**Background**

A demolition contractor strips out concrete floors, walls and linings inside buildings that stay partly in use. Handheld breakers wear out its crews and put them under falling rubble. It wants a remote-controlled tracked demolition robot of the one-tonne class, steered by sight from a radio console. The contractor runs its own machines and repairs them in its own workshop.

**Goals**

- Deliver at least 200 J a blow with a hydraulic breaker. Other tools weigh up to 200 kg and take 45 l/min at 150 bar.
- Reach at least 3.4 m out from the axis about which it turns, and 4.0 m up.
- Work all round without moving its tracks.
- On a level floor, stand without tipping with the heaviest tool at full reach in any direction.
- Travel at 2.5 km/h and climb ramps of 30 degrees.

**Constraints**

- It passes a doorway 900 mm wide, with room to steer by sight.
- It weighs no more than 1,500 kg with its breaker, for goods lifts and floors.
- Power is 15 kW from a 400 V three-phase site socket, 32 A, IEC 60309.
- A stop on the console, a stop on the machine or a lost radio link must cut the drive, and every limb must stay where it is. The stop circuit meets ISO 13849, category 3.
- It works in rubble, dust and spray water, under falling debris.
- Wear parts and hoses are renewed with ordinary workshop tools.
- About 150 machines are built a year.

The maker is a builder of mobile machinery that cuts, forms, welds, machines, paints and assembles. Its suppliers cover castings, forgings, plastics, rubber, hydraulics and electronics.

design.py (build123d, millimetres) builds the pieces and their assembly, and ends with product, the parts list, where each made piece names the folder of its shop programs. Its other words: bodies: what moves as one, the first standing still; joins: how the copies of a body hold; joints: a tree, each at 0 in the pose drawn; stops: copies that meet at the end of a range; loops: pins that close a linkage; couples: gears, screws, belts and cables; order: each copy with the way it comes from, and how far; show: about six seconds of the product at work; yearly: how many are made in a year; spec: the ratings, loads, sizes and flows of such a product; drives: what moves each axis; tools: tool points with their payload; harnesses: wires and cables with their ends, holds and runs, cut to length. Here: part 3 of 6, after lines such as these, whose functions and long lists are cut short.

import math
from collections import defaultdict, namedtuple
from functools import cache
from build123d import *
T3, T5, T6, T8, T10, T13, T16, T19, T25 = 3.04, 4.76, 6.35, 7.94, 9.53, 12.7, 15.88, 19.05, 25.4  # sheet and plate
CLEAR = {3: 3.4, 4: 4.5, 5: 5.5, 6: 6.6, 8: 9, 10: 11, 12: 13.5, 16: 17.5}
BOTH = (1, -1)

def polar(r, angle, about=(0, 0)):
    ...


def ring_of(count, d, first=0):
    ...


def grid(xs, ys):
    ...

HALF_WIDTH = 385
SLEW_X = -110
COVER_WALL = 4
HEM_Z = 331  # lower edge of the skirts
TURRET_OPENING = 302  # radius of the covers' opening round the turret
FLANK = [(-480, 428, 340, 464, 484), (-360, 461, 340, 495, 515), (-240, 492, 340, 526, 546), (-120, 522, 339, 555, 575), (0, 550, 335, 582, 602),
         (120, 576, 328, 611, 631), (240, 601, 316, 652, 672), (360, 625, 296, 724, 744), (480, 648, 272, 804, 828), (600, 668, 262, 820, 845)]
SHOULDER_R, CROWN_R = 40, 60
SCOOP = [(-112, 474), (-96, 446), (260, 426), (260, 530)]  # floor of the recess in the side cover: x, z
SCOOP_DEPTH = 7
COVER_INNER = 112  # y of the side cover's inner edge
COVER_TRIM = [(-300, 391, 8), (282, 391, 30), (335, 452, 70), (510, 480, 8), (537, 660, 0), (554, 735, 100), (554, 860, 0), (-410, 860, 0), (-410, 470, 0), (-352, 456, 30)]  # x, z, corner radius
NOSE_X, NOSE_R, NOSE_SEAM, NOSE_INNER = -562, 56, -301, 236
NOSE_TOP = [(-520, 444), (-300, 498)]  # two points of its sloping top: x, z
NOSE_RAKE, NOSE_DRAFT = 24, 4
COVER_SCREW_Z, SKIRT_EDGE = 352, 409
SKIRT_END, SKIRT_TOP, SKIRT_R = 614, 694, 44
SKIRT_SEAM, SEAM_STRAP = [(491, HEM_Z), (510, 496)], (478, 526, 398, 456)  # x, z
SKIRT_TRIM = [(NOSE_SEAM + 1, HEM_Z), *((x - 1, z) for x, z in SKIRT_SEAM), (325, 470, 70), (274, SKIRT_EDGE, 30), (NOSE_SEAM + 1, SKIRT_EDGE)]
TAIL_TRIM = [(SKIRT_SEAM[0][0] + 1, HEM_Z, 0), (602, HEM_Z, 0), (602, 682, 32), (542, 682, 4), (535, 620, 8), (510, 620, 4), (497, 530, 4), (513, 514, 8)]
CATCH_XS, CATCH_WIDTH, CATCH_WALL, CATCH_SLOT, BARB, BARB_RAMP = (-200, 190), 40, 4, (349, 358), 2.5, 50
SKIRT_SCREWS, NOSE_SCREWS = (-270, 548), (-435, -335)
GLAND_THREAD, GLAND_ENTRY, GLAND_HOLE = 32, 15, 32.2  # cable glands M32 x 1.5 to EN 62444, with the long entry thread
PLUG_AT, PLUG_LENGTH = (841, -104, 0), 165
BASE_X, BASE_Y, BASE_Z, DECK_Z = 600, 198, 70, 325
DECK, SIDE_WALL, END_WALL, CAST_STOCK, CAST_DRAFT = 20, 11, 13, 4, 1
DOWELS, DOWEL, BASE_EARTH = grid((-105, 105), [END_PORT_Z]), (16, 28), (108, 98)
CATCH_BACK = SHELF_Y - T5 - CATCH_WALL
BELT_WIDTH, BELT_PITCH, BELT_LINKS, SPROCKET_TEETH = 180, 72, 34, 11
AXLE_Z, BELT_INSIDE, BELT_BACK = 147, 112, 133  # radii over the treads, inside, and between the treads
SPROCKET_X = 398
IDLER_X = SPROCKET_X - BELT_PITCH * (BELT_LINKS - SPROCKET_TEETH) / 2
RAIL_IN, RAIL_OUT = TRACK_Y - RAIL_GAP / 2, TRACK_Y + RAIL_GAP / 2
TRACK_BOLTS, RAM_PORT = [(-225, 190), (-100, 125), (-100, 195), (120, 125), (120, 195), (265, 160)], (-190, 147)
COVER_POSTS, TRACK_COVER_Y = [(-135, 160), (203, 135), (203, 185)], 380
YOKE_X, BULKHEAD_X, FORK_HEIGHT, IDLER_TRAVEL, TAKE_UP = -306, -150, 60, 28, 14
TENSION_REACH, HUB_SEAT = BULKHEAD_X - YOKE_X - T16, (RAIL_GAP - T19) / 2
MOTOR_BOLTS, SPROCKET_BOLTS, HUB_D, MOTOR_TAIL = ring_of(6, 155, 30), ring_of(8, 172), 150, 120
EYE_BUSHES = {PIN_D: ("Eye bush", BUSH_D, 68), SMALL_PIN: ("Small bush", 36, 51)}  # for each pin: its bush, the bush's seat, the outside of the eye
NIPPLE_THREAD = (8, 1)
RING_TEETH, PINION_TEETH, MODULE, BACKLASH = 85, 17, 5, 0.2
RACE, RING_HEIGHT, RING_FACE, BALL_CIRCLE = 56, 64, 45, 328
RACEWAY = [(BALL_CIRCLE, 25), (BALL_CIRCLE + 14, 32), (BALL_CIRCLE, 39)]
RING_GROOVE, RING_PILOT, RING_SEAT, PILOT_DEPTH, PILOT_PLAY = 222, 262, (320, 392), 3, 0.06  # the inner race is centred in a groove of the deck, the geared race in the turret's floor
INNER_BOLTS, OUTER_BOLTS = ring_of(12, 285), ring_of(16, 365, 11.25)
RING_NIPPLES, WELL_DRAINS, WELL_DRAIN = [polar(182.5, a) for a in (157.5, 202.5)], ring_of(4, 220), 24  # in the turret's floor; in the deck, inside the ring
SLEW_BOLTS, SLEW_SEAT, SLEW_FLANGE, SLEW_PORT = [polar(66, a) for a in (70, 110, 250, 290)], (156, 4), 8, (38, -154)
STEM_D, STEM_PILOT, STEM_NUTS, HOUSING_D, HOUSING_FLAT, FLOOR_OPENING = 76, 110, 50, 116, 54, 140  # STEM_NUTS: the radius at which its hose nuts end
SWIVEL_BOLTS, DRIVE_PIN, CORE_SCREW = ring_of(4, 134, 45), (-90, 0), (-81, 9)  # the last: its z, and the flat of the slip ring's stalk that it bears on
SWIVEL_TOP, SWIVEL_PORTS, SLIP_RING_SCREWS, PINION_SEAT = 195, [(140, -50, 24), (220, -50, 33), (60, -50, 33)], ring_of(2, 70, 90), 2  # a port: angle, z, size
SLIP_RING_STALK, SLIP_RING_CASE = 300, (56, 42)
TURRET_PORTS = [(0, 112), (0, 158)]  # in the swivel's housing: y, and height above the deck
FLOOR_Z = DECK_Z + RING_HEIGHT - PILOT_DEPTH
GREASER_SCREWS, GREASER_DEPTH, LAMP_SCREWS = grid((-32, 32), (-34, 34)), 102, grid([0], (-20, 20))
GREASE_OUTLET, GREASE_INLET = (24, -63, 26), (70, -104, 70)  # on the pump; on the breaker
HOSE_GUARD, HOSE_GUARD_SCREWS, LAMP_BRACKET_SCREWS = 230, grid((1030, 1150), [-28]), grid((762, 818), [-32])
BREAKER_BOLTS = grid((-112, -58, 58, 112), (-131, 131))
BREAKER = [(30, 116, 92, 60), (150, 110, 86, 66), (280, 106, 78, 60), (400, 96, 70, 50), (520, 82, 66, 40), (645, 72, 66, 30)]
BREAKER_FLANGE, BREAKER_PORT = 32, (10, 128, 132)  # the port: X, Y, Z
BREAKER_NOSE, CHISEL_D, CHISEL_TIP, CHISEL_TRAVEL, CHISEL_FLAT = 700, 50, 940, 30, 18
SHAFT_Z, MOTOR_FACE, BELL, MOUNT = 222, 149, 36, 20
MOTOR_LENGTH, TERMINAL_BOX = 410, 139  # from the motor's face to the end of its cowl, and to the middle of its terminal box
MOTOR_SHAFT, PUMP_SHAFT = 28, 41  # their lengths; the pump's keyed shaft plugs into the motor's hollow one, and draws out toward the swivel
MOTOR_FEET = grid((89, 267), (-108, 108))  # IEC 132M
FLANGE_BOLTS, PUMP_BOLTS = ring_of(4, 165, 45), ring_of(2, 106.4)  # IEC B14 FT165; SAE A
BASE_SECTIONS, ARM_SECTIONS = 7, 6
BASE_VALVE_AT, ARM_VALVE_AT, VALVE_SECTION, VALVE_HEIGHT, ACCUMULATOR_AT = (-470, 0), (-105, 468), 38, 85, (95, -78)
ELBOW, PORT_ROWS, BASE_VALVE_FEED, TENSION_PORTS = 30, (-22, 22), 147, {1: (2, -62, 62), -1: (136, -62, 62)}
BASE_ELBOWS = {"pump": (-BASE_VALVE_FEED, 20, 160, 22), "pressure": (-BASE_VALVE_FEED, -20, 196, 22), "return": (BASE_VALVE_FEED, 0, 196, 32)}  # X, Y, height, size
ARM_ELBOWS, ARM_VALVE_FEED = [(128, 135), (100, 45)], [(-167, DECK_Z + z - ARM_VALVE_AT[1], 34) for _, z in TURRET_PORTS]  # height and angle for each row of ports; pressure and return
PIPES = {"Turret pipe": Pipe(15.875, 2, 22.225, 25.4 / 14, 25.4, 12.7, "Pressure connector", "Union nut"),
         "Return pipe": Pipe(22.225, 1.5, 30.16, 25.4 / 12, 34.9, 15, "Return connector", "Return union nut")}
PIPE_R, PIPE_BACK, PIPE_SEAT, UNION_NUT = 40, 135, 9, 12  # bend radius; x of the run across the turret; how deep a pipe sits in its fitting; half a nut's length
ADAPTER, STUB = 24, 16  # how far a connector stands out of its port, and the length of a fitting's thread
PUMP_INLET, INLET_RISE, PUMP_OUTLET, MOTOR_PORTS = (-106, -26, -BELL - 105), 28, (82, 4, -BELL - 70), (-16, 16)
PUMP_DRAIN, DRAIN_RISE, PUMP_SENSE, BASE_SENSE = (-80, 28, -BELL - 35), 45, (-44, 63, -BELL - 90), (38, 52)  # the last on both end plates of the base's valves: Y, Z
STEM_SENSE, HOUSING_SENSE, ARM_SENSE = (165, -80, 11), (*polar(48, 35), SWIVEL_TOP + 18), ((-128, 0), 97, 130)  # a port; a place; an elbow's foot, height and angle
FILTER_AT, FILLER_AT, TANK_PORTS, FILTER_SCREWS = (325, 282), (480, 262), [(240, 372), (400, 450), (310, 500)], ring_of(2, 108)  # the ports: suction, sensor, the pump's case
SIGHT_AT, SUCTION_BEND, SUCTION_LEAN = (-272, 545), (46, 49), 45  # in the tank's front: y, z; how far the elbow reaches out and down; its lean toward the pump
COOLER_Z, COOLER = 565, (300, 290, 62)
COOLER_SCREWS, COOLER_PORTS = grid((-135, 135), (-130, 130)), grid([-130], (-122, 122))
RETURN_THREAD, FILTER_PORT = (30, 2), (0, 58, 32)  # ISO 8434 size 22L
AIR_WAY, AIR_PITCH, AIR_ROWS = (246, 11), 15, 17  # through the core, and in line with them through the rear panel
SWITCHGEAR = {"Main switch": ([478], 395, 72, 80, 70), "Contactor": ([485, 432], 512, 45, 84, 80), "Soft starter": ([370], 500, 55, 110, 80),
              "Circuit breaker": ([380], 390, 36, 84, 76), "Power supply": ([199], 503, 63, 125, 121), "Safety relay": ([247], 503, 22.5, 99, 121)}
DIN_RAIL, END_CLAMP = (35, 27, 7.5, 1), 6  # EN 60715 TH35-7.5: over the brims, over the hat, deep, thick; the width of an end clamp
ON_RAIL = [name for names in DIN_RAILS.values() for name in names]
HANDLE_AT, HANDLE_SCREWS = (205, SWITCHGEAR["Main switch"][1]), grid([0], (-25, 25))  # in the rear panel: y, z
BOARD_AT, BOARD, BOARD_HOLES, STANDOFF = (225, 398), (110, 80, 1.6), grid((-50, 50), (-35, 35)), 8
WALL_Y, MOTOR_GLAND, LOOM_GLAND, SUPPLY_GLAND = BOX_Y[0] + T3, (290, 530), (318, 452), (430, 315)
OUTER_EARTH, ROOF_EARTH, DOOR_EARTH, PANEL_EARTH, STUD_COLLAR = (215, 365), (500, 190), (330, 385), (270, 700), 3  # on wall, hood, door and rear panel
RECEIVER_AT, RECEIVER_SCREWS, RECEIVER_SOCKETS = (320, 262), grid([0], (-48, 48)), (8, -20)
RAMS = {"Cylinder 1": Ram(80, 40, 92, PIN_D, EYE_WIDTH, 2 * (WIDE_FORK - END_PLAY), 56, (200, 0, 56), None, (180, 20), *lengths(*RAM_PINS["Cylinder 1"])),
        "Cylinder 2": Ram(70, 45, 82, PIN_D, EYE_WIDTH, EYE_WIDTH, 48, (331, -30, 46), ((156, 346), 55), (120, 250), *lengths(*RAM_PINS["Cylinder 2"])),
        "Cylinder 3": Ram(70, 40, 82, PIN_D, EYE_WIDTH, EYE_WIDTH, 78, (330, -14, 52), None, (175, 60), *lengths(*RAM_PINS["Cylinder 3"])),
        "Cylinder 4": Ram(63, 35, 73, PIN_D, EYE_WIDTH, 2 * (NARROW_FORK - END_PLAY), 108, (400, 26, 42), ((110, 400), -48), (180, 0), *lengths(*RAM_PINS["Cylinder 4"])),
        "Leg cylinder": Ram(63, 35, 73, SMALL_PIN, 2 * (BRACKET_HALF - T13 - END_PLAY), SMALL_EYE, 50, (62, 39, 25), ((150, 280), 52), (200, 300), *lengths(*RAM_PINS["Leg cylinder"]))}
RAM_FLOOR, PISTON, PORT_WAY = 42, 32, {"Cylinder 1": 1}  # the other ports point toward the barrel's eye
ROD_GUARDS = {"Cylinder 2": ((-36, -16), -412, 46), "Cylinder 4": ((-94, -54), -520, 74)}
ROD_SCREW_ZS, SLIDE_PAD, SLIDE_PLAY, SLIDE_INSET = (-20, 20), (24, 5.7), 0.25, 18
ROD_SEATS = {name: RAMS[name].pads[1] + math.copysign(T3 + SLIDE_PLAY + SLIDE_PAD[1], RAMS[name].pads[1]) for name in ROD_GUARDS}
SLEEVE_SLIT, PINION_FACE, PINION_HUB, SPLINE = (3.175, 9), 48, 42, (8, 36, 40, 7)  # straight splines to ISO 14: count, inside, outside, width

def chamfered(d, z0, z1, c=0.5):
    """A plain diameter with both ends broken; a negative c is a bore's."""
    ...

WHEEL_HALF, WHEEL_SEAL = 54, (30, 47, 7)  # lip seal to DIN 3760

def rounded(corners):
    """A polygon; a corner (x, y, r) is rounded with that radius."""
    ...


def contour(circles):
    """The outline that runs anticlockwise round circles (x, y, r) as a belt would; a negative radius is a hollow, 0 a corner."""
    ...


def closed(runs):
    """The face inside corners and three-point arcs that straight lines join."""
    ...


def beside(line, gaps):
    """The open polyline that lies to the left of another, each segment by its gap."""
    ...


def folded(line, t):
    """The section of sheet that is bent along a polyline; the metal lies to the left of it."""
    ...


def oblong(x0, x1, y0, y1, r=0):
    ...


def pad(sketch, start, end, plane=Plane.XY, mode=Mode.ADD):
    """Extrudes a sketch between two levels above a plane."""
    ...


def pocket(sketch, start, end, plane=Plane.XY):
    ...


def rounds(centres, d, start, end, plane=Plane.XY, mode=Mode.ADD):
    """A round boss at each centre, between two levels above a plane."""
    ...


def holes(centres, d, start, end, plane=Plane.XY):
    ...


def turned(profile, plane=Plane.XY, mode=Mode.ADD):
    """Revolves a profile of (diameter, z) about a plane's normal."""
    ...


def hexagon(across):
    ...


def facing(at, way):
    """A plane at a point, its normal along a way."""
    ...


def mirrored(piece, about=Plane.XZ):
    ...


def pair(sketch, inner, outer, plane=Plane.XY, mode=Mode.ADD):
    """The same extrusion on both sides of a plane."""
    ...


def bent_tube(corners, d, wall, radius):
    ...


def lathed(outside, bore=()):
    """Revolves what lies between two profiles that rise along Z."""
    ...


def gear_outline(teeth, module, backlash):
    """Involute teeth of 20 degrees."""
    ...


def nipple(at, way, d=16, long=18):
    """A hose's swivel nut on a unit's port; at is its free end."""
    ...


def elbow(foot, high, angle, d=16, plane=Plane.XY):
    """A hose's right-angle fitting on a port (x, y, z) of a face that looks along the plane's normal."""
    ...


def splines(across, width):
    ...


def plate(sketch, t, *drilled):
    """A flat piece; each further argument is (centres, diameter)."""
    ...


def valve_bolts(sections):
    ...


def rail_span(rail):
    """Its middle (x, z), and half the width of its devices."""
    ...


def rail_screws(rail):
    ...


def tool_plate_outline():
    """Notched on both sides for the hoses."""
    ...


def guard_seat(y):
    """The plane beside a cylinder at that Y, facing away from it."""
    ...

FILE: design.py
def make_lamp_bracket():
    edge = 774
    outline = rounded([(838, -18, 6), (734, -18, 8), (744, -128, 6), (690, -140, 5), (676, -212, 5), (edge - 16, -202), (edge - 16, -88), (edge, -88), (edge, -48, 8), (838, -48, 6)])
    with BuildPart() as part:
        add(plate(outline, T5, (LAMP_BRACKET_SCREWS, CLEAR[8])))
        pad(folded([(edge, -34), (edge, T5), (edge - 20, T5)], T5), 94, 202, Plane.XZ)
    return part.part


# ================================================================ Covers: thermoformed along Y, then trimmed
@cache
def flank(depth):
    """The left half of the body, less a skin of that depth."""
    lines = [[(-HALF_WIDTH, 250), (-HALF_WIDTH, shoulder), (-y, crown), (0, top)] for _, shoulder, y, crown, top in FLANK]
    with BuildPart() as part:
        sections = []
        for k, line in enumerate(lines):
            before, after = max(k - 1, 0), min(k + 1, len(lines) - 1)
            gaps = []
            for n in range(3):  # a face that slopes along the body is thicker in its section
                normal = Vector(0, 0, 1).cross((Vector(*line[n + 1]) - Vector(*line[n])).normalized())
                rise = sum((Vector(*lines[after][m]) - Vector(*lines[before][m])).dot(normal) for m in (n, n + 1)) / 2
                gaps.append(-depth * math.hypot(1, rise / (FLANK[after][0] - FLANK[before][0])))
            foot, shoulder, crown, top = beside(line, gaps)
            sections.append(Plane.YZ.offset(FLANK[k][0]) * rounded([(depth, foot[1] - depth), (depth, top[1]), (*crown, CROWN_R - depth), (*shoulder, SHOULDER_R - depth), (foot[0], foot[1] - depth)]))
        loft(sections)
        add(scoop(depth), mode=Mode.SUBTRACT)
    return part.part


def scoop(depth, ramp=2.8, above=6):
    """The recess in the flank, deepest at its front, with sloping walls."""
    front, rear = SCOOP[0][0], SCOOP[2][0] - 30
    floor = Plane(origin=(0, -HALF_WIDTH + depth + SCOOP_DEPTH * rear / (rear - front), 0), x_dir=(rear - front, -SCOOP_DEPTH, 0), z_dir=(-SCOOP_DEPTH, front - rear, 0))
    wider, height = depth * (math.hypot(1, ramp) - ramp), SCOOP_DEPTH + above
    rims = [beside(SCOOP[-1:] + SCOOP + SCOOP[:1], [-gap] * 5)[1:-1] for gap in (wider, wider + ramp * height)]
    return Solid.make_loft([(floor.offset(level) * rounded(rim)).outer_wire() for level, rim in zip((0, height), rims)], True)


@cache
def nose(depth):
    """The left front corner of the body, less a skin of that depth: a raked block with rounded edges."""
    (x0, z0), (x1, z1) = NOSE_TOP
    side, front, low = HALF_WIDTH - COVER_WALL - NOSE_R, NOSE_X + NOSE_R, HEM_Z - 40
    top = lambda x: z0 + (z1 - z0) * (x - x0) / (x1 - x0) - NOSE_R
    brow = front + (top(front) - low) * math.tan(math.radians(NOSE_RAKE))
    corners, deep = [(front, low), (NOSE_SEAM + 10, low), (NOSE_SEAM + 10, top(NOSE_SEAM + 10)), (brow, top(brow))], side - NOSE_INNER + 40
    with BuildPart() as part:
        pad(rounded(corners), side - deep, side, Plane.XZ)
        draft(part.faces().filter_by(Axis.Y, reverse=True), Plane.XZ.offset(side), NOSE_DRAFT)
        offset(amount=NOSE_R - depth, kind=Kind.ARC)
    return part.part


@cache
def rear_corner(depth):
    """The left rear corner of the body, which rounds off at the rear and at the shoulder."""
    side = HALF_WIDTH - COVER_WALL - SKIRT_R
    with BuildPart() as part:
        pad(oblong(SKIRT_SEAM[0][0] - 40, SKIRT_END - SKIRT_R, HEM_Z - 20, SKIRT_TOP - SKIRT_R), side - 20, side, Plane.XZ)
        offset(amount=SKIRT_R - depth, kind=Kind.ARC)
    return part.part


def cover_plan():
    """The side cover from above: it stops short of the top panel and of the turret."""
    meets = SLEW_X + math.sqrt(TURRET_OPENING ** 2 - COVER_INNER ** 2)
    arc = [Vector(meets, -COVER_INNER), Vector(*polar(TURRET_OPENING, -60, (SLEW_X, 0))), Vector(SLEW_X, -TURRET_OPENING)]
    return closed([[Vector(-500, -400)], [Vector(620, -400)], [Vector(620, -COVER_INNER)], arc, [Vector(-500, -TURRET_OPENING)]])


@cache
def make_left_side_cover():
    with BuildPart() as part:
        add(flank(0))
        pad(rounded(COVER_TRIM), 0, 400, Plane.XZ, Mode.INTERSECT)
        pad(cover_plan(), 300, 900, mode=Mode.INTERSECT)
        add(flank(COVER_WALL), mode=Mode.SUBTRACT)
    return part.part


@cache
def make_left_nose_cover():
    with BuildPart() as part:
        add(nose(0))
        pad(oblong(NOSE_X - 50, NOSE_SEAM - 1, HEM_Z, 600), NOSE_INNER, 400, Plane.XZ, Mode.INTERSECT)
        add(nose(COVER_WALL), mode=Mode.SUBTRACT)
        holes(grid(NOSE_SCREWS, [COVER_SCREW_Z]), CLEAR[8], 370, 400, Plane.XZ)
    return part.part


@cache
def make_skirt():
    return plate(rounded(SKIRT_TRIM), COVER_WALL, ([(SKIRT_SCREWS[0], COVER_SCREW_Z)], CLEAR[8]))


def make_seam_strap():
    return plate(oblong(*SEAM_STRAP, 4), COVER_WALL)


def make_left_tail_cover():
    with BuildPart() as part:
        add(rear_corner(0))
        pad(rounded(TAIL_TRIM), 340, 400, Plane.XZ, Mode.INTERSECT)
        add(rear_corner(COVER_WALL), mode=Mode.SUBTRACT)
        holes([(SKIRT_SCREWS[1], COVER_SCREW_Z)], CLEAR[8], 370, 400, Plane.XZ)
    return part.part


def make_right_side_cover():
    return mirrored(make_left_side_cover())


def make_right_nose_cover():
    return mirrored(make_left_nose_cover())


def make_right_tail_cover():
    return mirrored(make_left_tail_cover())


def make_cover_catch():
    """Bonded into the side cover: it sits on the skirt's edge, and its barb springs into a slot of the shelf until a hand pulls it up. X and Y are the machine's y and z."""
    face, tongue, (low, high), pad_top = HALF_WIDTH - COVER_WALL, CATCH_BACK + CATCH_WALL, CATCH_SLOT, SKIRT_EDGE + 16
    crest = high - 0.1 - BARB / math.tan(math.radians(BARB_RAMP))
    section = rounded([(face, SKIRT_EDGE), (face, pad_top), (face - CATCH_WALL, pad_top), (face - CATCH_WALL, SKIRT_EDGE + CATCH_WALL, 2), (CATCH_BACK, SKIRT_EDGE + CATCH_WALL, 6),
                       (CATCH_BACK, low - 2), (tongue - 1.5, low - 2), (tongue + BARB, crest - 0.6), (tongue + BARB, crest), (tongue, high - 0.1), (tongue, SKIRT_EDGE, 2)])
    with BuildPart() as part:
        extrude(section, CATCH_WIDTH / 2, both=True, taper=0.5)
    return part.part


# ================================================================ Bought: fasteners and fittings
HEXAGON_HEADS = {6: (10, 4), 8: (13, 5.3), 10: (16, 6.4), 12: (18, 7.5), 16: (24, 10)}  # ISO 4017: across flats, high
SOCKET_HEADS = {4: (7, 3), 5: (8.5, 4), 6: (10, 5), 8: (13, 6), 10: (16, 8), 12: (18, 10)}  # ISO 4762: across, key
BUTTON_HEADS = {3: (5.6, 2.4, 2), 6: (10.5, 3.3, 4), 8: (14, 4.4, 5)}  # ISO 7045 and 7380: across, high, key
LOCK_NUTS = {8: (13, 6.8), 16: (24, 14.8)}  # ISO 7040, under the nylon ring
WELD_NUTS = {5: (10, 4), 6: (11, 5), 8: (14, 6.5)}  # DIN 929
FLANGE_NUTS = {6: (10, 6, 14.2), 8: (13, 8, 17.9)}  # DIN 6923, serrated: across flats, high, flange
THIN_NUTS = {16: (24, 8), 22: (27, 8), 32: (41, 7)}  # of bulkhead fittings and glands, all of pitch 1.5
CIRCLIPS = {30: (28.6, 1.5, 34.6), 40: (37.5, 1.75, 45)}  # DIN 471: groove, thick, outside
LEAD_D, LOOM_D, TRUNK_D = 19, 16, 19  # the first: supply lead and motor cable, H07RN-F 4G6 to EN 50525-2-21
CLIPS = {"Lead clip": LEAD_D, "Loom clip": LOOM_D, "Cable clip": 5, "Hose clip": 8}


def hexagon_bolt(d, length):
    across, high = HEXAGON_HEADS[d]
    with BuildPart() as part:
        lathed([(d - 1.2, -length), (d, 0.6 - length), (d, 0), (1.2 * across, 0), (1.2 * across, 0.83 * high), (0.95 * across, high)])
        pad(hexagon(across), -length, high, mode=Mode.INTERSECT)
    return part.part


def socket_screw(d, length):
    across, key = SOCKET_HEADS[d]
    with BuildPart() as part:
        lathed([(0.85 * d, -length), (d, 0.075 * d - length), (d, 0), (across, 0), (across, 0.9 * d), (across - 0.2 * d, d)])
        pocket(hexagon(key), 0.45 * d, d)
    return part.part


def button_screw(d, length):
    across, high, key = BUTTON_HEADS[d]
    with BuildPart() as part:
        lathed([(0.85 * d, -length), (d, 0.075 * d - length), (d, 0), (across, 0), (across, 0.15 * high), (0.8 * across, 0.8 * high, high), (0.45 * across, high)])
        pocket(hexagon(key), 0.35 * high, high)
    return part.part


def nut(d, across, high):
    with BuildPart() as part:
        pad(hexagon(across), 0, high)
        Hole(d / 2)
    return part.part


def lock_nut(d):
    across, high = LOCK_NUTS[d]
    with BuildPart() as part:
        pad(hexagon(across), 0, high)
        lathed([(0.94 * across, high), (0.8 * across, high + 0.3 * d)])
        Hole(d / 2)
    return part.part


def flange_nut(d):
    across, high, flange = FLANGE_NUTS[d]
    with BuildPart() as part:
        pad(hexagon(across), 0, high)
        lathed([(flange, 0), (flange, 1.1), (across - 1, 2.6)])
        Hole(d / 2)
    return part.part


def ring(outside, bore, high):
    with BuildPart() as part:
        lathed(chamfered(outside, 0, high, 0.3), chamfered(bore, 0, high, -0.3))
    return part.part


def lip_seal():
    bore, outside, width = WHEEL_SEAL
    with BuildPart() as part:
        lathed(chamfered(outside, 0, width), [(bore + 3, 0), (bore, 2), (bore, 2.5), (bore + 2, 4), (bore, width - 1), (bore, width - 0.5), (bore + 2, width)])
    return part.part


def circlip(d):
    groove, thick, outside = CIRCLIPS[d]
    lugs = grid((-4, 4), [groove / 2 + 2.2])
    with BuildPart() as part:
        rounds([(0, -0.7)], outside, 0, thick)
        rounds(lugs, 5.6, 0, thick)
        holes([(0, 0)], groove, 0, thick)
        holes(lugs, 2, 0, thick)
        pocket(oblong(-1.5, 1.5, 0, d), 0, thick)
    return part.part


def grease_nipple():
    with BuildPart() as part:
        lathed([(8, -5.5), (8, 0), (6, 0), (6, 3), (4.6, 6), (6.5, 7.5), (6.5, 8.5), (3.5, 10.5)])
        pad(hexagon(9), 0, 3)
    return part.part


def standoff():
    with BuildPart() as part:
        pad(hexagon(5.5), 0, STANDOFF)
        rounds([(0, 0)], 3, -6, 0)
        holes([(0, 0)], 3, STANDOFF - 6, STANDOFF)
    return part.part


def coach_bolt():
    with BuildPart() as part:
        lathed([(7, -25), (8, -24.5), (8, 0), (20, 0), (20, 1), (14, 4, 8), (4, 4.6)])
        pad(oblong(-4, 4, -4, 4, 1), -4, 0)
    return part.part


def star_knob():
    with BuildPart() as part:
        rounds([(0, 0)], 18, 0, 13)
        pad(contour([(*polar(r, 180 * k / 7), size) for k, (r, size) in enumerate([(16, 4), (21.5, -5)] * 7)]), 13, 25)
        holes([(0, 0)], 8, 0, 17)
    return part.part


def dowel():
    """The ridges of its grooved half bite in the base; the plain half is a slip fit in the leg bracket."""
    d, length = DOWEL
    with BuildPart() as part:
        lathed([(d - 3, 0), (d + 0.08, 1.6), (d + 0.08, length / 2), (d - 0.04, length / 2 + 1), (d - 0.04, length - 1.6), (d - 3, length)])
    return part.part


# The oil bores of hose ends, couplings and unions are left undrawn
def hose_end(d, hose):
    """A swivel nut for a male thread d, with the crimped ferrule of its hose."""
    with BuildPart() as part:
        pad(hexagon(d + 5), 0, 18)
        lathed([(d - 4, 18), (d - 4, 24), (hose + 2, 24), (hose + 5, 27), (hose + 5, 56), (hose + 3, 58)])
        holes([(0, 0)], d, 0, 12)
    return part.part


def blanking_cap():
    with BuildPart() as part:
        pad(hexagon(21), 0, 18)
        holes([(0, 0)], 16, 0, 12)
    return part.part


def union_nut(pipe):
    """With the ferrule that bites into the pipe."""
    with BuildPart() as part:
        pad(hexagon(pipe.hexagon), -UNION_NUT, UNION_NUT)
        holes([(0, 0)], pipe.thread, -UNION_NUT, 0)
        Hole(pipe.d / 2)
    return part.part


def pipe_connector(pipe):
    with BuildPart() as part:
        lathed(chamfered(pipe.thread, -pipe.stud, ADAPTER))
        pad(hexagon(pipe.hexagon), 0, ADAPTER - STUB)
        holes([(0, 0)], pipe.d + 0.1, ADAPTER - PIPE_SEAT, ADAPTER)
        Hole(pipe.d / 2 - pipe.wall)
    return part.part


def tool_coupling():
    """A pipe through the bracket, with a flat-face coupling (ISO 16028) and the ferrule of the tool's hose."""
    with BuildPart() as part:
        lathed([(22, -34), (22, 0), (22, 70), (30, 74), (30, 100), (38, 102), (38, 122), (35, 123), (35, 127), (38, 128), (38, 160), (30, 164), (30, 200), (22, 204), (22, 290), (29, 294), (29, 340), (26, 342)])
        for start, across in ((0, 32), (46, 27), (76, 32), (178, 32), (222, 27), (262, 27)):
            pad(hexagon(across), start, start + 18)
    return part.part


def bulkhead_union():
    with BuildPart() as part:
        lathed(chamfered(16, -32, 28))
        pad(hexagon(22), 0, 10)
    return part.part


def suction_elbow():
    out, down = SUCTION_BEND
    with BuildPart() as part:
        add(bent_tube([(0, 0, 4), (0, 0, out), (down - 16, 0, out)], 30, 3, 30))
        lathed([(36, -22), (36, 0), (46, 0), (46, 4)], [(24, -22), (24, 4)])
        turned([(24, down - 16), (36, down - 16), (36, down), (24, down)], Plane.YZ.shift_origin((0, 0, out)))
    return part.part


def suction_strainer():
    with BuildPart() as part:
        lathed(chamfered(54, 0, 130, 2))
        holes([(0, 0)], 36, 0, 16)
        holes([(0, 0)], 48, 16, 126)
        for angle in range(0, 180, 45):
            pocket(Rot(0, 0, angle) * oblong(-30, 30, -6, 6), 24, 118)
    return part.part


def port_fitting(profile, bore=0):
    """What screws into a port M22 x 1.5."""
    with BuildPart() as part:
        lathed([(22, -12), (22, 8), *profile])
        pad(hexagon(27), 0, 8)
        if bore:
            Hole(bore / 2)
    return part.part


def cable_gland(d, entry, bore):
    with BuildPart() as part:
        lathed([(d, -entry), (d, 22), (d + 4, 22), (d + 2, 27), (d - 5, 30)])
        for start, end in ((0, 7), (12, 22)):
            pad(hexagon(d + 5), start, end)
        Hole(bore / 2)
    return part.part


def grommet():
    """Closes the cabinet round the main switch's shaft."""
    with BuildPart() as part:
        turned([(10, -3), (22, -3, 1.4), (22, 0), (16, 0), (16, T3), (22, T3), (22, T3 + 3, 1.4), (10, T3 + 3)])
    return part.part


def clip_eye(name):
    return 12 + CLIPS[name] / 2, CLIPS[name] / 2 + 2.5


def p_clip(name):
    """Rubber-lined; the cable runs along Y."""
    with BuildPart() as part:
        pad(oblong(-9, clip_eye(name)[0], -8, 8), 0, 2)
        rounds([clip_eye(name)], CLIPS[name] + 4.8, -8, 8, Plane.XZ)
        holes([clip_eye(name)], CLIPS[name], -8, 8, Plane.XZ)
        holes([(0, 0)], 8.4 if CLIPS[name] > 12 else 6.4, 0, 2)
    return part.part


# ================================================================ Bought: cylinders
def nipple_seat(ram, eye):
    """On the barrel's eye (0) or the rod's (1)."""
    return facing(polar(EYE_BUSHES[ram.pin][2] / 2, ram.nipples[eye]), polar(1, ram.nipples[eye]))


def cylinder_eye(ram, eye, width):
    _, seat, outside = EYE_BUSHES[ram.pin]
    lathed(chamfered(outside, -width / 2, width / 2, 2))
    Hole(seat / 2)
    holes([(0, 0)], NIPPLE_THREAD[0], -outside / 2, 1, nipple_seat(ram, eye))


def barrel(name):
    ram = RAMS[name]
    end, (x, y, z), way = ram.closed - ram.neck, ram.port, PORT_WAY.get(name, -1)
    with BuildPart() as part:
        turned([(0, 31), (ram.tube - 8, 31), (ram.tube, 35), (ram.tube, end - 30), (ram.tube + 6, end - 28), (ram.tube + 6, end - 6), (ram.tube - 6, end), (0, end)], Plane.YZ)
        pad(oblong(0, 33, -22, 22), -20, 20)
        for side in BOTH:
            pad(oblong(*sorted((x - 18 * way, x - 46 * way)), min(y - 12, 0), max(y + 12, 0), 3), 0, side * (z + 12))
            nipple((x, y, side * z), (way, 0, 0))
        if ram.pads:
            rounds(grid(ram.pads[0], [0]), 24, 0, -ram.pads[1], Plane.XZ)
            holes(grid(ram.pads[0], [0]), 8, -ram.pads[1], math.copysign(10, ram.pads[1]) - ram.pads[1], Plane.XZ)
        holes([(0, 0)], ram.bore, RAM_FLOOR, RAM_FLOOR + PISTON + ram.open - ram.closed, Plane.YZ)
        holes([(0, 0)], ram.rod + 0.1, RAM_FLOOR, end, Plane.YZ)
        cylinder_eye(ram, 0, ram.base_eye)
    return part.part


def piston_rod(name):
    ram = RAMS[name]
    start = RAM_FLOOR - ram.closed
    with BuildPart() as part:
        turned([(0, start), (ram.bore - 0.1, start), (ram.bore - 0.1, start + PISTON), (ram.rod, start + PISTON), (ram.rod, -10), (0, -10)], Plane.YZ)
        if name in ROD_GUARDS:
            xs, seat = ROD_GUARDS[name][0], guard_seat(ROD_SEATS[name])
            pad(oblong(xs[0] - 9, xs[1] + 9, ROD_SCREW_ZS[0] - 7.5, ROD_SCREW_ZS[1] + 7.5), -abs(ROD_SEATS[name]), 0, seat)
            holes(grid(xs, ROD_SCREW_ZS), 8, -16, 0, seat)
        cylinder_eye(ram, 1, ram.rod_eye)
    return part.part


def tension_barrel():
    with BuildPart() as part:
        lathed(chamfered(56, 0, 108, 2))
        nipple((46, 0, BULKHEAD_X - RAM_PORT[0]), (1, 0, 0), 12, 22)
        holes([(0, 0)], 12, 0, 20)
        holes([(0, 0)], 40, 60 - IDLER_TRAVEL, 80 + TAKE_UP)
        holes([(0, 0)], 28.1, 80, 108)
    return part.part


def tension_rod():
    with BuildPart() as part:
        lathed([(39.9, 60), (39.9, 80), (28, 80), (28, TENSION_REACH)])
        holes([(0, 0)], 12, TENSION_REACH - 22, TENSION_REACH)
    return part.part


# ================================================================ Bought: tracks and slew
def on_belt(pitches):
    """The place on the belt so many pitches behind the top of the sprocket; its Y points outward."""
    half, span = SPROCKET_TEETH / 2, SPROCKET_X - IDLER_X
    back, run = divmod(pitches, BELT_LINKS / 2)
    place = Rot(0, 0, -180 * run / half) if run < half else Pos((half - run) * BELT_PITCH, 0) * Rot(0, 0, 180)
    return Pos(-span, 0) * Rot(0, 0, 180) * place if back else place


def rubber_track():
    half, span = BELT_WIDTH / 2, SPROCKET_X - IDLER_X
    with BuildPart() as lugs:
        pad(rounded([(-24, BELT_BACK - 5), (24, BELT_BACK - 5), (17, AXLE_Z), (-17, AXLE_Z)]), -half, half)
        pair(rounded([(-14, BELT_INSIDE + 2), (-7, BELT_INSIDE - 14), (7, BELT_INSIDE - 14), (14, BELT_INSIDE + 2)]), 13, 25)
    with BuildPart() as part:
        pad(contour([(0, 0, BELT_BACK), (-span, 0, BELT_BACK)]), -half, half)
        pocket(contour([(0, 0, BELT_INSIDE), (-span, 0, BELT_INSIDE)]), -half, half)
        add([on_belt(k) * lug for k in range(BELT_LINKS) for lug in lugs.solids()])
        with Locations([on_belt(k + 0.5) * Pos(0, BELT_INSIDE + 8) for k in range(BELT_LINKS)]):
            Box(36, 32, 24, mode=Mode.SUBTRACT)
    return part.part


def travel_motor():
    with BuildPart() as part:
        lathed([(MOTOR_TAIL - 8, -58), (MOTOR_TAIL, -54), (MOTOR_TAIL, 0), (180, 0), (180, 12), (110, 12), (110, 60)])
        pad(oblong(-34, 32, -32, 32, 6), -88, -58)
        for y in MOTOR_PORTS:
            nipple((50, y, -74), (1, 0, 0))
        holes(MOTOR_BOLTS, 10, 0, 12)
    return part.part


def travel_hub():
    face = TRACK_COVER_Y - RAIL_IN
    with BuildPart() as part:
        turned([(0, 60.2), (110.1, 60.2), (110.1, 12.5), (140, 12.5), (HUB_D, 18), (HUB_D, HUB_SEAT - 12), (190, HUB_SEAT - 12), (190, HUB_SEAT), (HUB_D, HUB_SEAT), (HUB_D, face - 5),
                (HUB_D - 10, face), (HUB_D - 24, face), (HUB_D - 24, face - 4), (0, face - 4)])
        holes(SPROCKET_BOLTS, 10, HUB_SEAT - 12, HUB_SEAT)
        for centre in ring_of(2, 80, 60):  # oil plugs
            pad(Pos(*centre) * hexagon(17), face - 4, face)
        holes(ring_of(10, HUB_D - 36), 9, face - 7, face)  # the lid's sunk screws
        pad(Rot(0, 0, -30) * oblong(-28, 28, -14, 14, 3), face - 4, face - 3)  # rating plate
    return part.part


def inner_race():
    with BuildPart() as part:
        pilot = RING_PILOT - PILOT_PLAY
        lathed([(pilot - 1, -PILOT_DEPTH), (pilot, 0.5 - PILOT_DEPTH), (pilot, 0), (BALL_CIRCLE - 2, 0), (BALL_CIRCLE, 1), *RACEWAY, (BALL_CIRCLE, RACE)],
               chamfered(250, -PILOT_DEPTH, RACE, -1))
        holes(INNER_BOLTS, CLEAR[12], 0, RACE)
        holes(INNER_BOLTS, 20, RACE - 12, RACE)
    return part.part


def geared_race():
    low, balls = RING_HEIGHT - RACE, RACEWAY[1][1]
    with BuildPart() as part:
        pad(Rot(0, 0, 180) * gear_outline(RING_TEETH, MODULE, BACKLASH), low + 1, low + 1 + RING_FACE)
        lathed(chamfered(RING_SEAT[1] - PILOT_PLAY, low, RING_HEIGHT))
        turned([(0, 0), *((d + 0.1, z) for d, z in [(BALL_CIRCLE, 0), *RACEWAY, (BALL_CIRCLE, RING_HEIGHT)]), (0, RING_HEIGHT)], mode=Mode.SUBTRACT)
        holes(OUTER_BOLTS, 12, RING_HEIGHT - 24, RING_HEIGHT)
        holes(RING_NIPPLES, 6, balls - 3, RING_HEIGHT)  # grease ways to the balls
        for x, y in RING_NIPPLES:
            holes([(0, 0)], 4, 0, 16, facing((x, y, balls), (-x, -y, 0)))
    return part.part


def slew_motor():
    d, deep = SLEW_SEAT[0] - PILOT_PLAY, SLEW_FLANGE
    with BuildPart() as part:
        lathed([(92, -135), (100, -131), (100, -70), (94, -68), (94, -50), (100, -48), (100, -deep), (d, -deep), (d, 0)])
        pair(oblong(-d, d, -deep, 0), 50.5, d, Plane.YZ, Mode.SUBTRACT)
        pad(oblong(-30, 20, -34, 34, 6), -170, -135)
        for y in MOTOR_PORTS:
            nipple((SLEW_PORT[0], y, SLEW_PORT[1]), (1, 0, 0))
        holes(SLEW_BOLTS, CLEAR[10], -deep, 0)
        holes([(0, 0)], 50.1, -40.1, 0)
    return part.part


def slew_shaft():
    (_, inside, outside, width), top = SPLINE, PINION_SEAT + PINION_HUB
    groove, thick, _ = CIRCLIPS[outside]
    with BuildPart() as part:
        lathed([(outside - 0.1, 0), (outside - 0.1, top + 0.2), (groove, top + 0.2), (groove, top + 0.3 + thick), (outside - 0.1, top + 0.3 + thick), (outside - 0.1, top + 5), (outside - 2, top + 6)])
        pad(splines(outside + 2, width - 0.05), 0, top + 6, mode=Mode.INTERSECT)
        lathed([(50, -40), (50, PINION_SEAT), (inside - 0.03, PINION_SEAT, 1.2), (inside - 0.03, top + 6)])
    return part.part


def swivel_stem():
    with BuildPart() as part:
        lathed([(STEM_D, -90), (STEM_D, -DECK), (STEM_PILOT - 2, -DECK), (STEM_PILOT - 0.2, 1 - DECK), (STEM_PILOT - 0.2, 0), (156, 0), (156, 16), (STEM_D, 16), (STEM_D, SWIVEL_TOP - 12)])
        for angle, z, size in SWIVEL_PORTS + [STEM_SENSE]:
            nipple((*polar(STEM_NUTS, angle), z), (*polar(1, angle), 0), size, 20)
        holes(SWIVEL_BOLTS, 10, 0, 16)
        holes([(0, CORE_SCREW[0])], 6, 0, STEM_D / 2, Plane.XZ)
        Hole(10)
    return part.part


def swivel_housing():
    """It floats on the stem: a pin in the turret's floor turns it by its fork."""
    seat = FLOOR_Z - DECK_Z
    with BuildPart() as part:
        lathed(chamfered(HOUSING_D, 16.1, SWIVEL_TOP, 2), [(STEM_D + 0.1, 16.1), (STEM_D + 0.1, SWIVEL_TOP - 11.5), (30, SWIVEL_TOP - 11.5), (30, SWIVEL_TOP)])
        pad(oblong(DRIVE_PIN[0] - 14, -48, -20, 20, 4), seat - 14, seat - 2)
        pocket(contour([(*DRIVE_PIN, DOWEL[0] / 2 + 0.1), (2 * DRIVE_PIN[0], 0, DOWEL[0] / 2 + 0.1)]).moved(Pos(4, 0)), seat - 14, seat)
        pocket(oblong(HOUSING_FLAT, 60, -30, 30), 94, 182)
        nipple(HOUSING_SENSE, (0, 0, 1), 9, 20)
        holes(SLIP_RING_SCREWS, 5, SWIVEL_TOP - 10, SWIVEL_TOP)
        for pipe, port in zip(PIPES.values(), TURRET_PORTS):
            holes([port], pipe.thread, HOUSING_FLAT - pipe.stud - 0.5, HOUSING_FLAT, Plane.YZ)
    return part.part


def slip_ring_core():
    """Its stalk passes through the swivel's stem and ends in an M12 socket."""
    with BuildPart() as part:
        lathed([(12, -SLIP_RING_STALK), (12, 12 - SLIP_RING_STALK), (19.9, 12 - SLIP_RING_STALK), (19.9, 4), (40, 4), (40, SLIP_RING_CASE[1] - 4)])
        flat = CORE_SCREW[0] - SWIVEL_TOP
        pocket(oblong(-10, 10, flat - 5, flat + 5), CORE_SCREW[1], 10, Plane.XZ)
    return part.part


def slip_ring_case():
    d, high = SLIP_RING_CASE
    with BuildPart() as part:
        turned([(20, 0), (80, 0), (80, 4), (d, 4), (d, high, 4), (0, high), (0, high - 3.9), (40.1, high - 3.9), (40.1, 3.9), (20, 3.9)])
        holes(SLIP_RING_SCREWS, CLEAR[5], 0, 4)
    return part.part


# ================================================================ Bought: power pack, about the motor's face; Z toward the rear, Y up
def electric_motor():
    cowl = MOTOR_LENGTH - 90
    with BuildPart() as part:
        lathed([(129.9, -3.5), (129.9, 0), (200, 0), (200, 14), (222, 22), (222, cowl), (246, cowl), (246, MOTOR_LENGTH - 18), (216, MOTOR_LENGTH)])
        for angle in range(0, 180, 15):
            pad(Rot(0, 0, angle) * oblong(-124, 124, -2, 2), 40, cowl)
        for side in BOTH:
            pad(rounded([(side * x, y) for x, y in ((50, -132), (126, -132), (126, -122), (84, -122), (70, -70), (50, -70))]), 66, 288)
        pad(oblong(-58, 58, 100, 188, 8), TERMINAL_BOX - 60, TERMINAL_BOX + 60)
        rounds([(0, TERMINAL_BOX)], GLAND_THREAD + 5, -188, -212, Plane.XZ)  # its cable gland
        holes(FLANGE_BOLTS, 10, 0, 18)
        holes([(y, x) for x, y in MOTOR_FEET], 12, 122, 132, Plane.XZ)
        holes([(0, 0)], 45.1, -4, 330.1)
        holes([(0, 0)], 125, 59.9, 260.1)
    return part.part


def keyed_shaft(d, start, end, key, mode=Mode.ADD, play=0):
    rounds([(0, 0)], d + play, start, end, mode=mode)
    pad(oblong(0, d / 2 + 0.3 * key + play, -key / 2, key / 2), start, end, mode=mode)


def motor_rotor():
    with BuildPart() as part:
        lathed([(43, -MOTOR_SHAFT), (45, 1 - MOTOR_SHAFT), (45, 60), (124, 60), (124, 260), (45, 260), (45, 330)])
        keyed_shaft(19.05, -MOTOR_SHAFT, PUMP_SHAFT - BELL + 3, 4.76, Mode.SUBTRACT, 0.03)
    return part.part


def piston_pump():
    with BuildPart() as part:
        rounds([(0, 0)], 82.5, -BELL, 5.5 - BELL)  # SAE A pilot
        pad(contour([(53.2, 0, 12), (0, 0, 48), (-53.2, 0, 12), (0, 0, 48)]), -BELL - 12, -BELL)
        pad(oblong(-42, 42, -56, 52, 22), -BELL - 138, -BELL - 12)
        pad(oblong(-26, 26, 50, 76, 4), -BELL - 130, -BELL - 50)
        elbow((*PUMP_INLET[:0:-1], 40), -PUMP_INLET[0], INLET_RISE, 38, Plane.ZY)
        elbow((*PUMP_OUTLET[1:], 40), PUMP_OUTLET[0], -90, 24, Plane.YZ)
        elbow((*PUMP_DRAIN[:0:-1], 36), -PUMP_DRAIN[0], DRAIN_RISE, 16, Plane.ZY)
        nipple(PUMP_SENSE, (-1, 0, 0), 11)
        holes(PUMP_BOLTS, CLEAR[10], -BELL - 12, -BELL)
        holes([(0, 0)], 25.1, -BELL - 100, 6 - BELL)
        holes([(0, 0)], 56.2, -BELL - 100.1, -BELL - 54.9)
    return part.part


def pump_shaft():
    with BuildPart() as part:
        rounds([(0, 0)], 25, -BELL - 100, 6 - BELL)
        rounds([(0, 0)], 56, -BELL - 100, -BELL - 55)  # cylinder block
        keyed_shaft(19.05, 6 - BELL, PUMP_SHAFT - BELL, 4.76)
    return part.part


def rubber_mount():
    with BuildPart() as part:
        lathed([(8, -20), (8, 0), (30, 0), (30, MOUNT), (8, MOUNT), (8, MOUNT + 20)])
    return part.part


def section_xs(sections):
    return [(k - (sections - 1) / 2) * VALVE_SECTION for k in range(sections)]

def valve_bank(sections):
    """Sections side by side along X, their coils toward +Y on a rail with one socket."""
    half = sections * VALVE_SECTION / 2
    with BuildPart() as part:
        pad(oblong(-half - 28, half + 28, -45, 45, 4), 0, 12)
        pad(oblong(-half - 28, half + 28, -20, 20, 4), 0, VALVE_HEIGHT)
        pad(oblong(-half, half, 96, 112), 22, 58)
        rounds([(0, 40)], 24, -112, -122, Plane.XZ)
        for x in section_xs(sections):
            pad(oblong(x - 18.5, x + 18.5, -45, 45, 2), 0, VALVE_HEIGHT)
            pad(oblong(x - 16, x + 16, 45, 96), 15, 65)
        holes(valve_bolts(sections), CLEAR[8], 0, 12)
    return part.part


def base_valve_bank():
    with BuildPart() as part:
        add(valve_bank(BASE_SECTIONS))
        for x, y in grid(section_xs(BASE_SECTIONS), PORT_ROWS):
            nipple((x, y, VALVE_HEIGHT + 18), (0, 0, 1))
        pad(oblong(-BASE_VALVE_FEED - 15, 15 - BASE_VALVE_FEED, -38, 38, 4), 62, VALVE_HEIGHT)
        for x, y, high, size in BASE_ELBOWS.values():
            elbow((x, y, VALVE_HEIGHT), high, 90, size)
        # The tension block: its coil lets oil at 48 bar into both rams, and a check valve shuts it in. The accumulator behind that valve
        # gives way from 110 bar, 13.8 kN an idler, which a stone in the belt reaches and the track motor's peak of 12.9 kN does not.
        # A relief valve opens at 230 bar, before a sudden recoil can overload the accumulator
        pad(oblong(20, 118, -96, -44, 4), 44, VALVE_HEIGHT)
        rounds([(40, ACCUMULATOR_AT[1])], 32, VALVE_HEIGHT, VALVE_HEIGHT + 48)
        holes([ACCUMULATOR_AT], 18, VALVE_HEIGHT - 14, VALVE_HEIGHT)
        for side, port in TENSION_PORTS.items():
            nipple(port, (-side, 0, 0), 12)
            nipple((side * BASE_VALVE_FEED, *BASE_SENSE), (0, 1, 0), 11)
    return part.part


def arm_valve_bank():
    with BuildPart() as part:
        add(valve_bank(ARM_SECTIONS))
        for x in section_xs(ARM_SECTIONS):
            for y, (high, angle) in zip(PORT_ROWS, ARM_ELBOWS):
                elbow((x, y, VALVE_HEIGHT), high, angle, 18)
        pad(oblong(ARM_VALVE_FEED[0][0] + STUB, -141, -45, 34, 3), 14, 54)
        for pipe, (x, *port) in zip(PIPES.values(), ARM_VALVE_FEED):
            rounds([port], pipe.thread, x, x + STUB, Plane.YZ)
            holes([port], pipe.d + 0.1, x, x + PIPE_SEAT, Plane.YZ)
            holes([port], pipe.d - 2 * pipe.wall, x, x + STUB, Plane.YZ)
        elbow((*ARM_SENSE[0], VALVE_HEIGHT), *ARM_SENSE[1:], 13)
    return part.part


def accumulator():
    with BuildPart() as part:
        lathed([(18, -12), (18, 24), (64, 30, 16), (64, 104, 22), (20, 108), (20, 118)])
        pad(hexagon(27), 0, 20)
    return part.part


def oil_cooler():
    width, height, depth = COOLER
    with BuildPart() as part:
        pad(oblong(-width / 2, width / 2, -height / 2, height / 2, 8), 0, depth)
        turned([(244, depth), (250, depth), (250, depth + 40), (244, depth + 40)])
        for angle in (45, 135):
            pad(Rot(0, 0, angle) * oblong(-123, 123, -7, 7), depth + 35, depth + 40)
        for d in range(108, 240, 20):  # finger guard
            turned([(d, depth + 37), (d + 4, depth + 37), (d + 4, depth + 40), (d, depth + 40)])
        rounds([(0, 0)], 90, depth + 35, depth + 62)
        holes([(0, 0)], 10.1, depth + 35, depth + 55.1)
        with Locations((0, 0, depth / 2)), GridLocations(1, AIR_PITCH, 1, AIR_ROWS):
            Box(*AIR_WAY, depth, mode=Mode.SUBTRACT)
        rounds(COOLER_PORTS, RETURN_THREAD[0], depth, depth + STUB)
        holes(COOLER_SCREWS, 8, 0, 15)
    return part.part


def cooler_fan():
    start = COOLER[2] + 6
    with BuildPart() as part:
        lathed([(80, start), (80, start + 26), (10, start + 26), (10, start + 49)])
        with Locations([Rot(0, 0, k * 360 / 7) * Pos(76, 0, start + 13) * Rot(22, 0, 0) for k in range(7)]):
            Box(84, 36, 2.5)
    return part.part


def return_filter():
    _, y, z = FILTER_PORT
    with BuildPart() as part:
        lathed([(66, -205), (76, -200), (76, 0), (126, 0), (126, 11), (84, 11), (84, 52), (76, 58)])
        pad(hexagon(27), 58, 64)
        rounds([(0, z)], RETURN_THREAD[0], -y, -30, Plane.XZ)
        holes(FILTER_SCREWS, CLEAR[8], 0, 11)
    return part.part


def grease_pump():
    with BuildPart() as part:
        pad(oblong(-42, 42, -45, 45, 5), 0, GREASER_DEPTH)
        nipple(GREASE_OUTLET, (0, -1, 0), 8)
        holes([(-5, 72)], 30, 25, 45, Plane.XZ)
        holes(GREASER_SCREWS, CLEAR[6], 0, GREASER_DEPTH)
    return part.part


def grease_cartridge():
    with BuildPart() as part:
        lathed([(30, -18), (30, 0), (50, 0), (54, 4), (54, 176), (56, 176), (56, 205), (52, 207)])
    return part.part


# ================================================================ Bought: electrics
def din_rail(rail):
    (brims, hat, deep, t), half = DIN_RAIL, rail_span(rail)[1] + END_CLAMP + 2
    right = [(hat / 2, 0), (hat / 2, deep - t), (brims / 2, deep - t), (brims / 2, deep), (hat / 2 - t, deep), (hat / 2 - t, t)]
    with BuildPart() as part:
        pad(rounded(right + [(-y, z) for y, z in right[::-1]]), -half, half, Plane.YZ)
        holes(rail_screws(rail), CLEAR[4], 0, t)
    return part.part


def rail_foot(width):
    """Cuts a device's back so that it lies on the rail and catches behind both brims."""
    brims, _, deep, t = DIN_RAIL
    right = [(100, 0), (100, 2.5), (brims / 2 + 1, 2.5), (brims / 2 - 0.7, deep - t - 0.6), (brims / 2 - 0.7, deep - t), (brims / 2, deep - t), (brims / 2, deep)]
    pocket(rounded(right + [(-y, z) for y, z in right[::-1]]), -width, width, Plane.YZ)


def end_clamp():
    with BuildPart() as part:
        pad(rounded([(-22, 0), (22, 0), (22, 20), (10, 34, 2), (-10, 34, 2), (-22, 20)]), -END_CLAMP / 2, END_CLAMP / 2, Plane.YZ)
        rail_foot(END_CLAMP)
    return part.part


def switchgear(name):
    _, _, width, height, depth = SWITCHGEAR[name]
    with BuildPart() as part:
        pad(oblong(-width / 2, width / 2, -height / 2, height / 2, 2), 0, depth - 12)
        pad(oblong(-width / 2, width / 2, -22, 22), 0, depth)
        if name in ON_RAIL:
            rail_foot(width)
        else:
            pad(oblong(-7, 7, -height / 2 - 11, height / 2 + 11, 3), 0, 4)
            holes(grid([0], (-height / 2 - 6, height / 2 + 6)), CLEAR[4], 0, 4)
        if name == "Main switch":
            spindle = [(0, HANDLE_AT[0] - WALL_Y)]
            holes(spindle, 16.1, -width / 2, 26 - width / 2, Plane.YZ)
            holes(spindle, 24.2, 12 - width / 2, 26 - width / 2, Plane.YZ)
    return part.part


def switch_spindle():
    """Its cam drum is shut in the switch's housing."""
    with BuildPart() as part:
        rounds([(0, 0)], 16, -25.9, 0)
        rounds([(0, 0)], 24, -25.9, -12.1)
        pocket(oblong(-3.03, 3.03, -3.03, 3.03), -20, 0)
    return part.part


def switch_plate():
    with BuildPart() as part:
        pad(oblong(-32, 32, -32, 32, 5), 0, 4)
        rounds([(20, -8), (-8, 20)], 4, 4, 20)
        holes([(0, 0)], 16.1, 0, 4)
        holes(HANDLE_SCREWS, CLEAR[5], 0, 4)
    return part.part


def switch_handle():
    """Its square-ended shaft reaches through the rear panel and the cabinet into the main switch."""
    with BuildPart() as part:
        lathed([(16, 0.1), (16, 4), (36, 4), (36, 16, 3), (20, 16)])
        pad(oblong(-26, 26, -6, 6, 5), 16, 32)
        rounds([(0, 0)], 10, -45, 1)
        pad(oblong(-3, 3, -3, 3), -65, -45)
    return part.part


def earth_screw():
    with BuildPart() as part:
        add(Pos(0, 0, 0.8) * socket_screw(6, 12))
        pad(rounded([polar(6.2 - 0.8 * (k % 2), 15 * k) for k in range(24)]), 0, 0.8)
    return part.part


def earth_stud():
    with BuildPart() as part:
        lathed([(13, 0), (13, STUD_COLLAR), (6, STUD_COLLAR), (6, STUD_COLLAR + 9)])
    return part.part


def radio_receiver():
    with BuildPart() as part:
        pad(oblong(-50, 50, -38, 38, 8), 0, 36)
        fillet(part.edges().group_by(Axis.Z)[-1], 4)
        pad(oblong(-10, 10, -55, 55, 4), 0, 4)
        rounds(grid(RECEIVER_SOCKETS, [18]), 12, -62, -50, Plane.YZ)
        holes(RECEIVER_SCREWS, CLEAR[5], 0, 4)
    return part.part


def stop_button():
    with BuildPart() as part:
        lathed([(22, -18), (22, 0), (30, 0), (30, 12), (24, 12), (24, 20), (40, 20), (40, 32, 6), (10, 34)])
    return part.part


def stop_contact_block():
    with BuildPart() as part:
        pad(oblong(-15, 15, -20, 20, 3), 0, 44)
        holes([(0, 0)], 22, 0, 17)
    return part.part


def work_lamp():
    """It shines toward -X."""
    with BuildPart() as part:
        pad(oblong(-38, 38, 0, 76, 10), -34, 12, Plane.YZ)
        for y in range(-28, 29, 8):
            pad(oblong(12, 28, y - 1.5, y + 1.5), 8, 68)
        pocket(oblong(-32, 32, 6, 70, 6), -34, -31, Plane.YZ)
        rounds(grid((-15, 15), (23, 53)), 24, -33, -31, Plane.YZ)
        holes(LAMP_SCREWS, 8, 0, 12)
    return part.part


def supply_plug():
    """IEC 60309, 32 A; its mouth is at the origin."""
    with BuildPart() as part:
        lathed([(57, 0), (57, 45), (68, 46), (68, 54), (62, 56), (62, 76), (66, 78), (66, 88), (58, 92), (52, 122)])
        pad(oblong(-40, -28, -6, 6, 2), 48, 84)
        holes([(0, 0)], 51, 0, 42)
        rounds(ring_of(4, 30), 6, 6, 42)
        holes([(0, 0)], 40, 108, 122)
    return part.part


def plug_gland():
    with BuildPart() as part:
        lathed([(40, 110), (40, 122), (46, 122), (46, 152), (30, PLUG_LENGTH)])
        pad(hexagon(44), 128, 148)
    return part.part


# ================================================================ Bought: the breaker, Z from its top toward the chisel
def breaker():
    (x, y, z), dome = BREAKER_PORT, Plane.YZ.shift_origin((0, 0, 183))
    with BuildPart() as part:
        loft([Plane.XY.offset(level) * oblong(-deep, deep, -wide, wide, r) for level, deep, wide, r in BREAKER])
        pad(tool_plate_outline(), 0, BREAKER_FLANGE)
        for rib, side in grid((-85, 85), BOTH):  # between the flange's bolts
            pad(rounded([(side * 50, BREAKER_FLANGE), (side * 146, BREAKER_FLANGE), (side * 50, 112)]), rib - 5, rib + 5, Plane.YZ)
        turned([(0, 30), (190, 30), (190, 118, 14), (160, 124), (160, 138, 5), (136, 142), (130, 136), (0, 144)], dome)  # accumulator
        holes(ring_of(6, 104, 30), 8, 132, 145, dome)  # for a pin spanner
        collar = lambda r: closed([[Vector(*polar(r, a)) for a in (40, 90, 140)], [Vector(*polar(78, a)) for a in (140, 90, 40)]])
        loft([dome.offset(level) * collar(r) for level, r in ((40, 128), (100, 104), (148, 96))], ruled=True)  # shields the cover on the chisel's side
        pad(rounded([(20, 470), (104, 512, 12), (108, 586, 12), (82, 610), (20, 610)]), -70, 70, Plane.XZ)  # retainer boss
        loft([Plane.XY.offset(level) * oblong(-deep, deep + 10, -wide, wide, 26) for level, deep, wide in ((590, 70, 62), (612, 84, 76), (668, 84, 76), (680, 72, 66))], ruled=True)
        rounds([(0, 0)], 90, 680, BREAKER_NOSE)
        pad(oblong(x - 62, x + 40, z + 8, z + 72, 14), -102, 102, Plane.XZ)  # port bosses
        pad(oblong(x - 18, x + 18, z + 6, z + 52, 12), -y - 17, y + 17, Plane.XZ)
        rounds(grid([x], (-y, y)), 22, z - 12, z + 10)
        for centre in ((x - 42, z + 26), (x - 42, z + 56)):
            rounds([centre], 22, -106, 106, Plane.XZ)  # socket plugs
            for level in (-106, 99):
                pocket(Pos(*centre) * hexagon(10), level, level + 7, Plane.XZ)
        holes([(62, 548)], 16, -70, 70, Plane.XZ)
        pocket(oblong(-26, 26, 530, 570, 12), 98, 120, Plane.YZ)
        for side in BOTH:
            pocket(oblong(side * 34 - 11, side * 34 + 11, 526, 570, 10), -100, -64, Plane.YZ)
        nipple(GREASE_INLET, (0, -1, 0), 8, 34)
        holes(BREAKER_BOLTS, CLEAR[16], 0, BREAKER_FLANGE)
        holes([(0, 0)], CHISEL_D + 0.2, 500, BREAKER_NOSE)
        holes([(0, 0)], CHISEL_D + 8.2, 500 - CHISEL_TRAVEL, 520)
        rounds([(CHISEL_FLAT + 8.1, 548)], 16, -30, 30, Plane.XZ)  # retainer pin
    return part.part


def chisel():
    with BuildPart() as part:
        lathed([(CHISEL_D + 8, 500), (CHISEL_D + 8, 520), (CHISEL_D, 520), (CHISEL_D, CHISEL_TIP - 80), (4, CHISEL_TIP)])
        pocket(oblong(CHISEL_FLAT, 30, -30, 30), 538, 558 + CHISEL_TRAVEL)
    return part.part


# ================================================================ Where each copy stands, what holds it, and the order of assembly
PLACES, BODIES, SCREWS = defaultdict(list), defaultdict(list, frame=[]), {}
JOINS, GROUPS, JOINTS, STOPS, LOOPS, COUPLES, DRIVES = [], [], [], [], [], [], []
HEADS = {"Bolt": "ISO4017", "Cap screw": "ISO4762", "Button screw": "ISO7380", "Pan screw": "ISO7045"}
SIDES, ENDS = {-1: "left", 1: "right"}, {-1: "front", 1: "rear"}
UP, DOWN, FRONT, REAR, HERE = (0, 0, 1), (0, 0, -1), (-1, 0, 0), (1, 0, 0), Location()


def numbers(vector):
    return [round(v, 5) + 0.0 for v in vector]


def spot(at, way=UP, x=None):
    return Plane(origin=at, x_dir=x, z_dir=way).location


def outward(centre, level, side):
    """On a link's side, facing away from its middle."""
    return spot((*centre, side * level), (0, 0, side), REAR)


def upright(side, y, t, x=0, z=0):
    """For a plate that is drawn as seen from the left, with its inner face at y."""
    return Pos(x, max(side * y, side * (y + t)), z) * Plane.XZ.location


def link_plane(origin, angle):
    return Plane(origin=(origin[0], 0, origin[1]), x_dir=Plane.XZ.from_local_coords(polar(1, angle)), z_dir=(0, -1, 0))
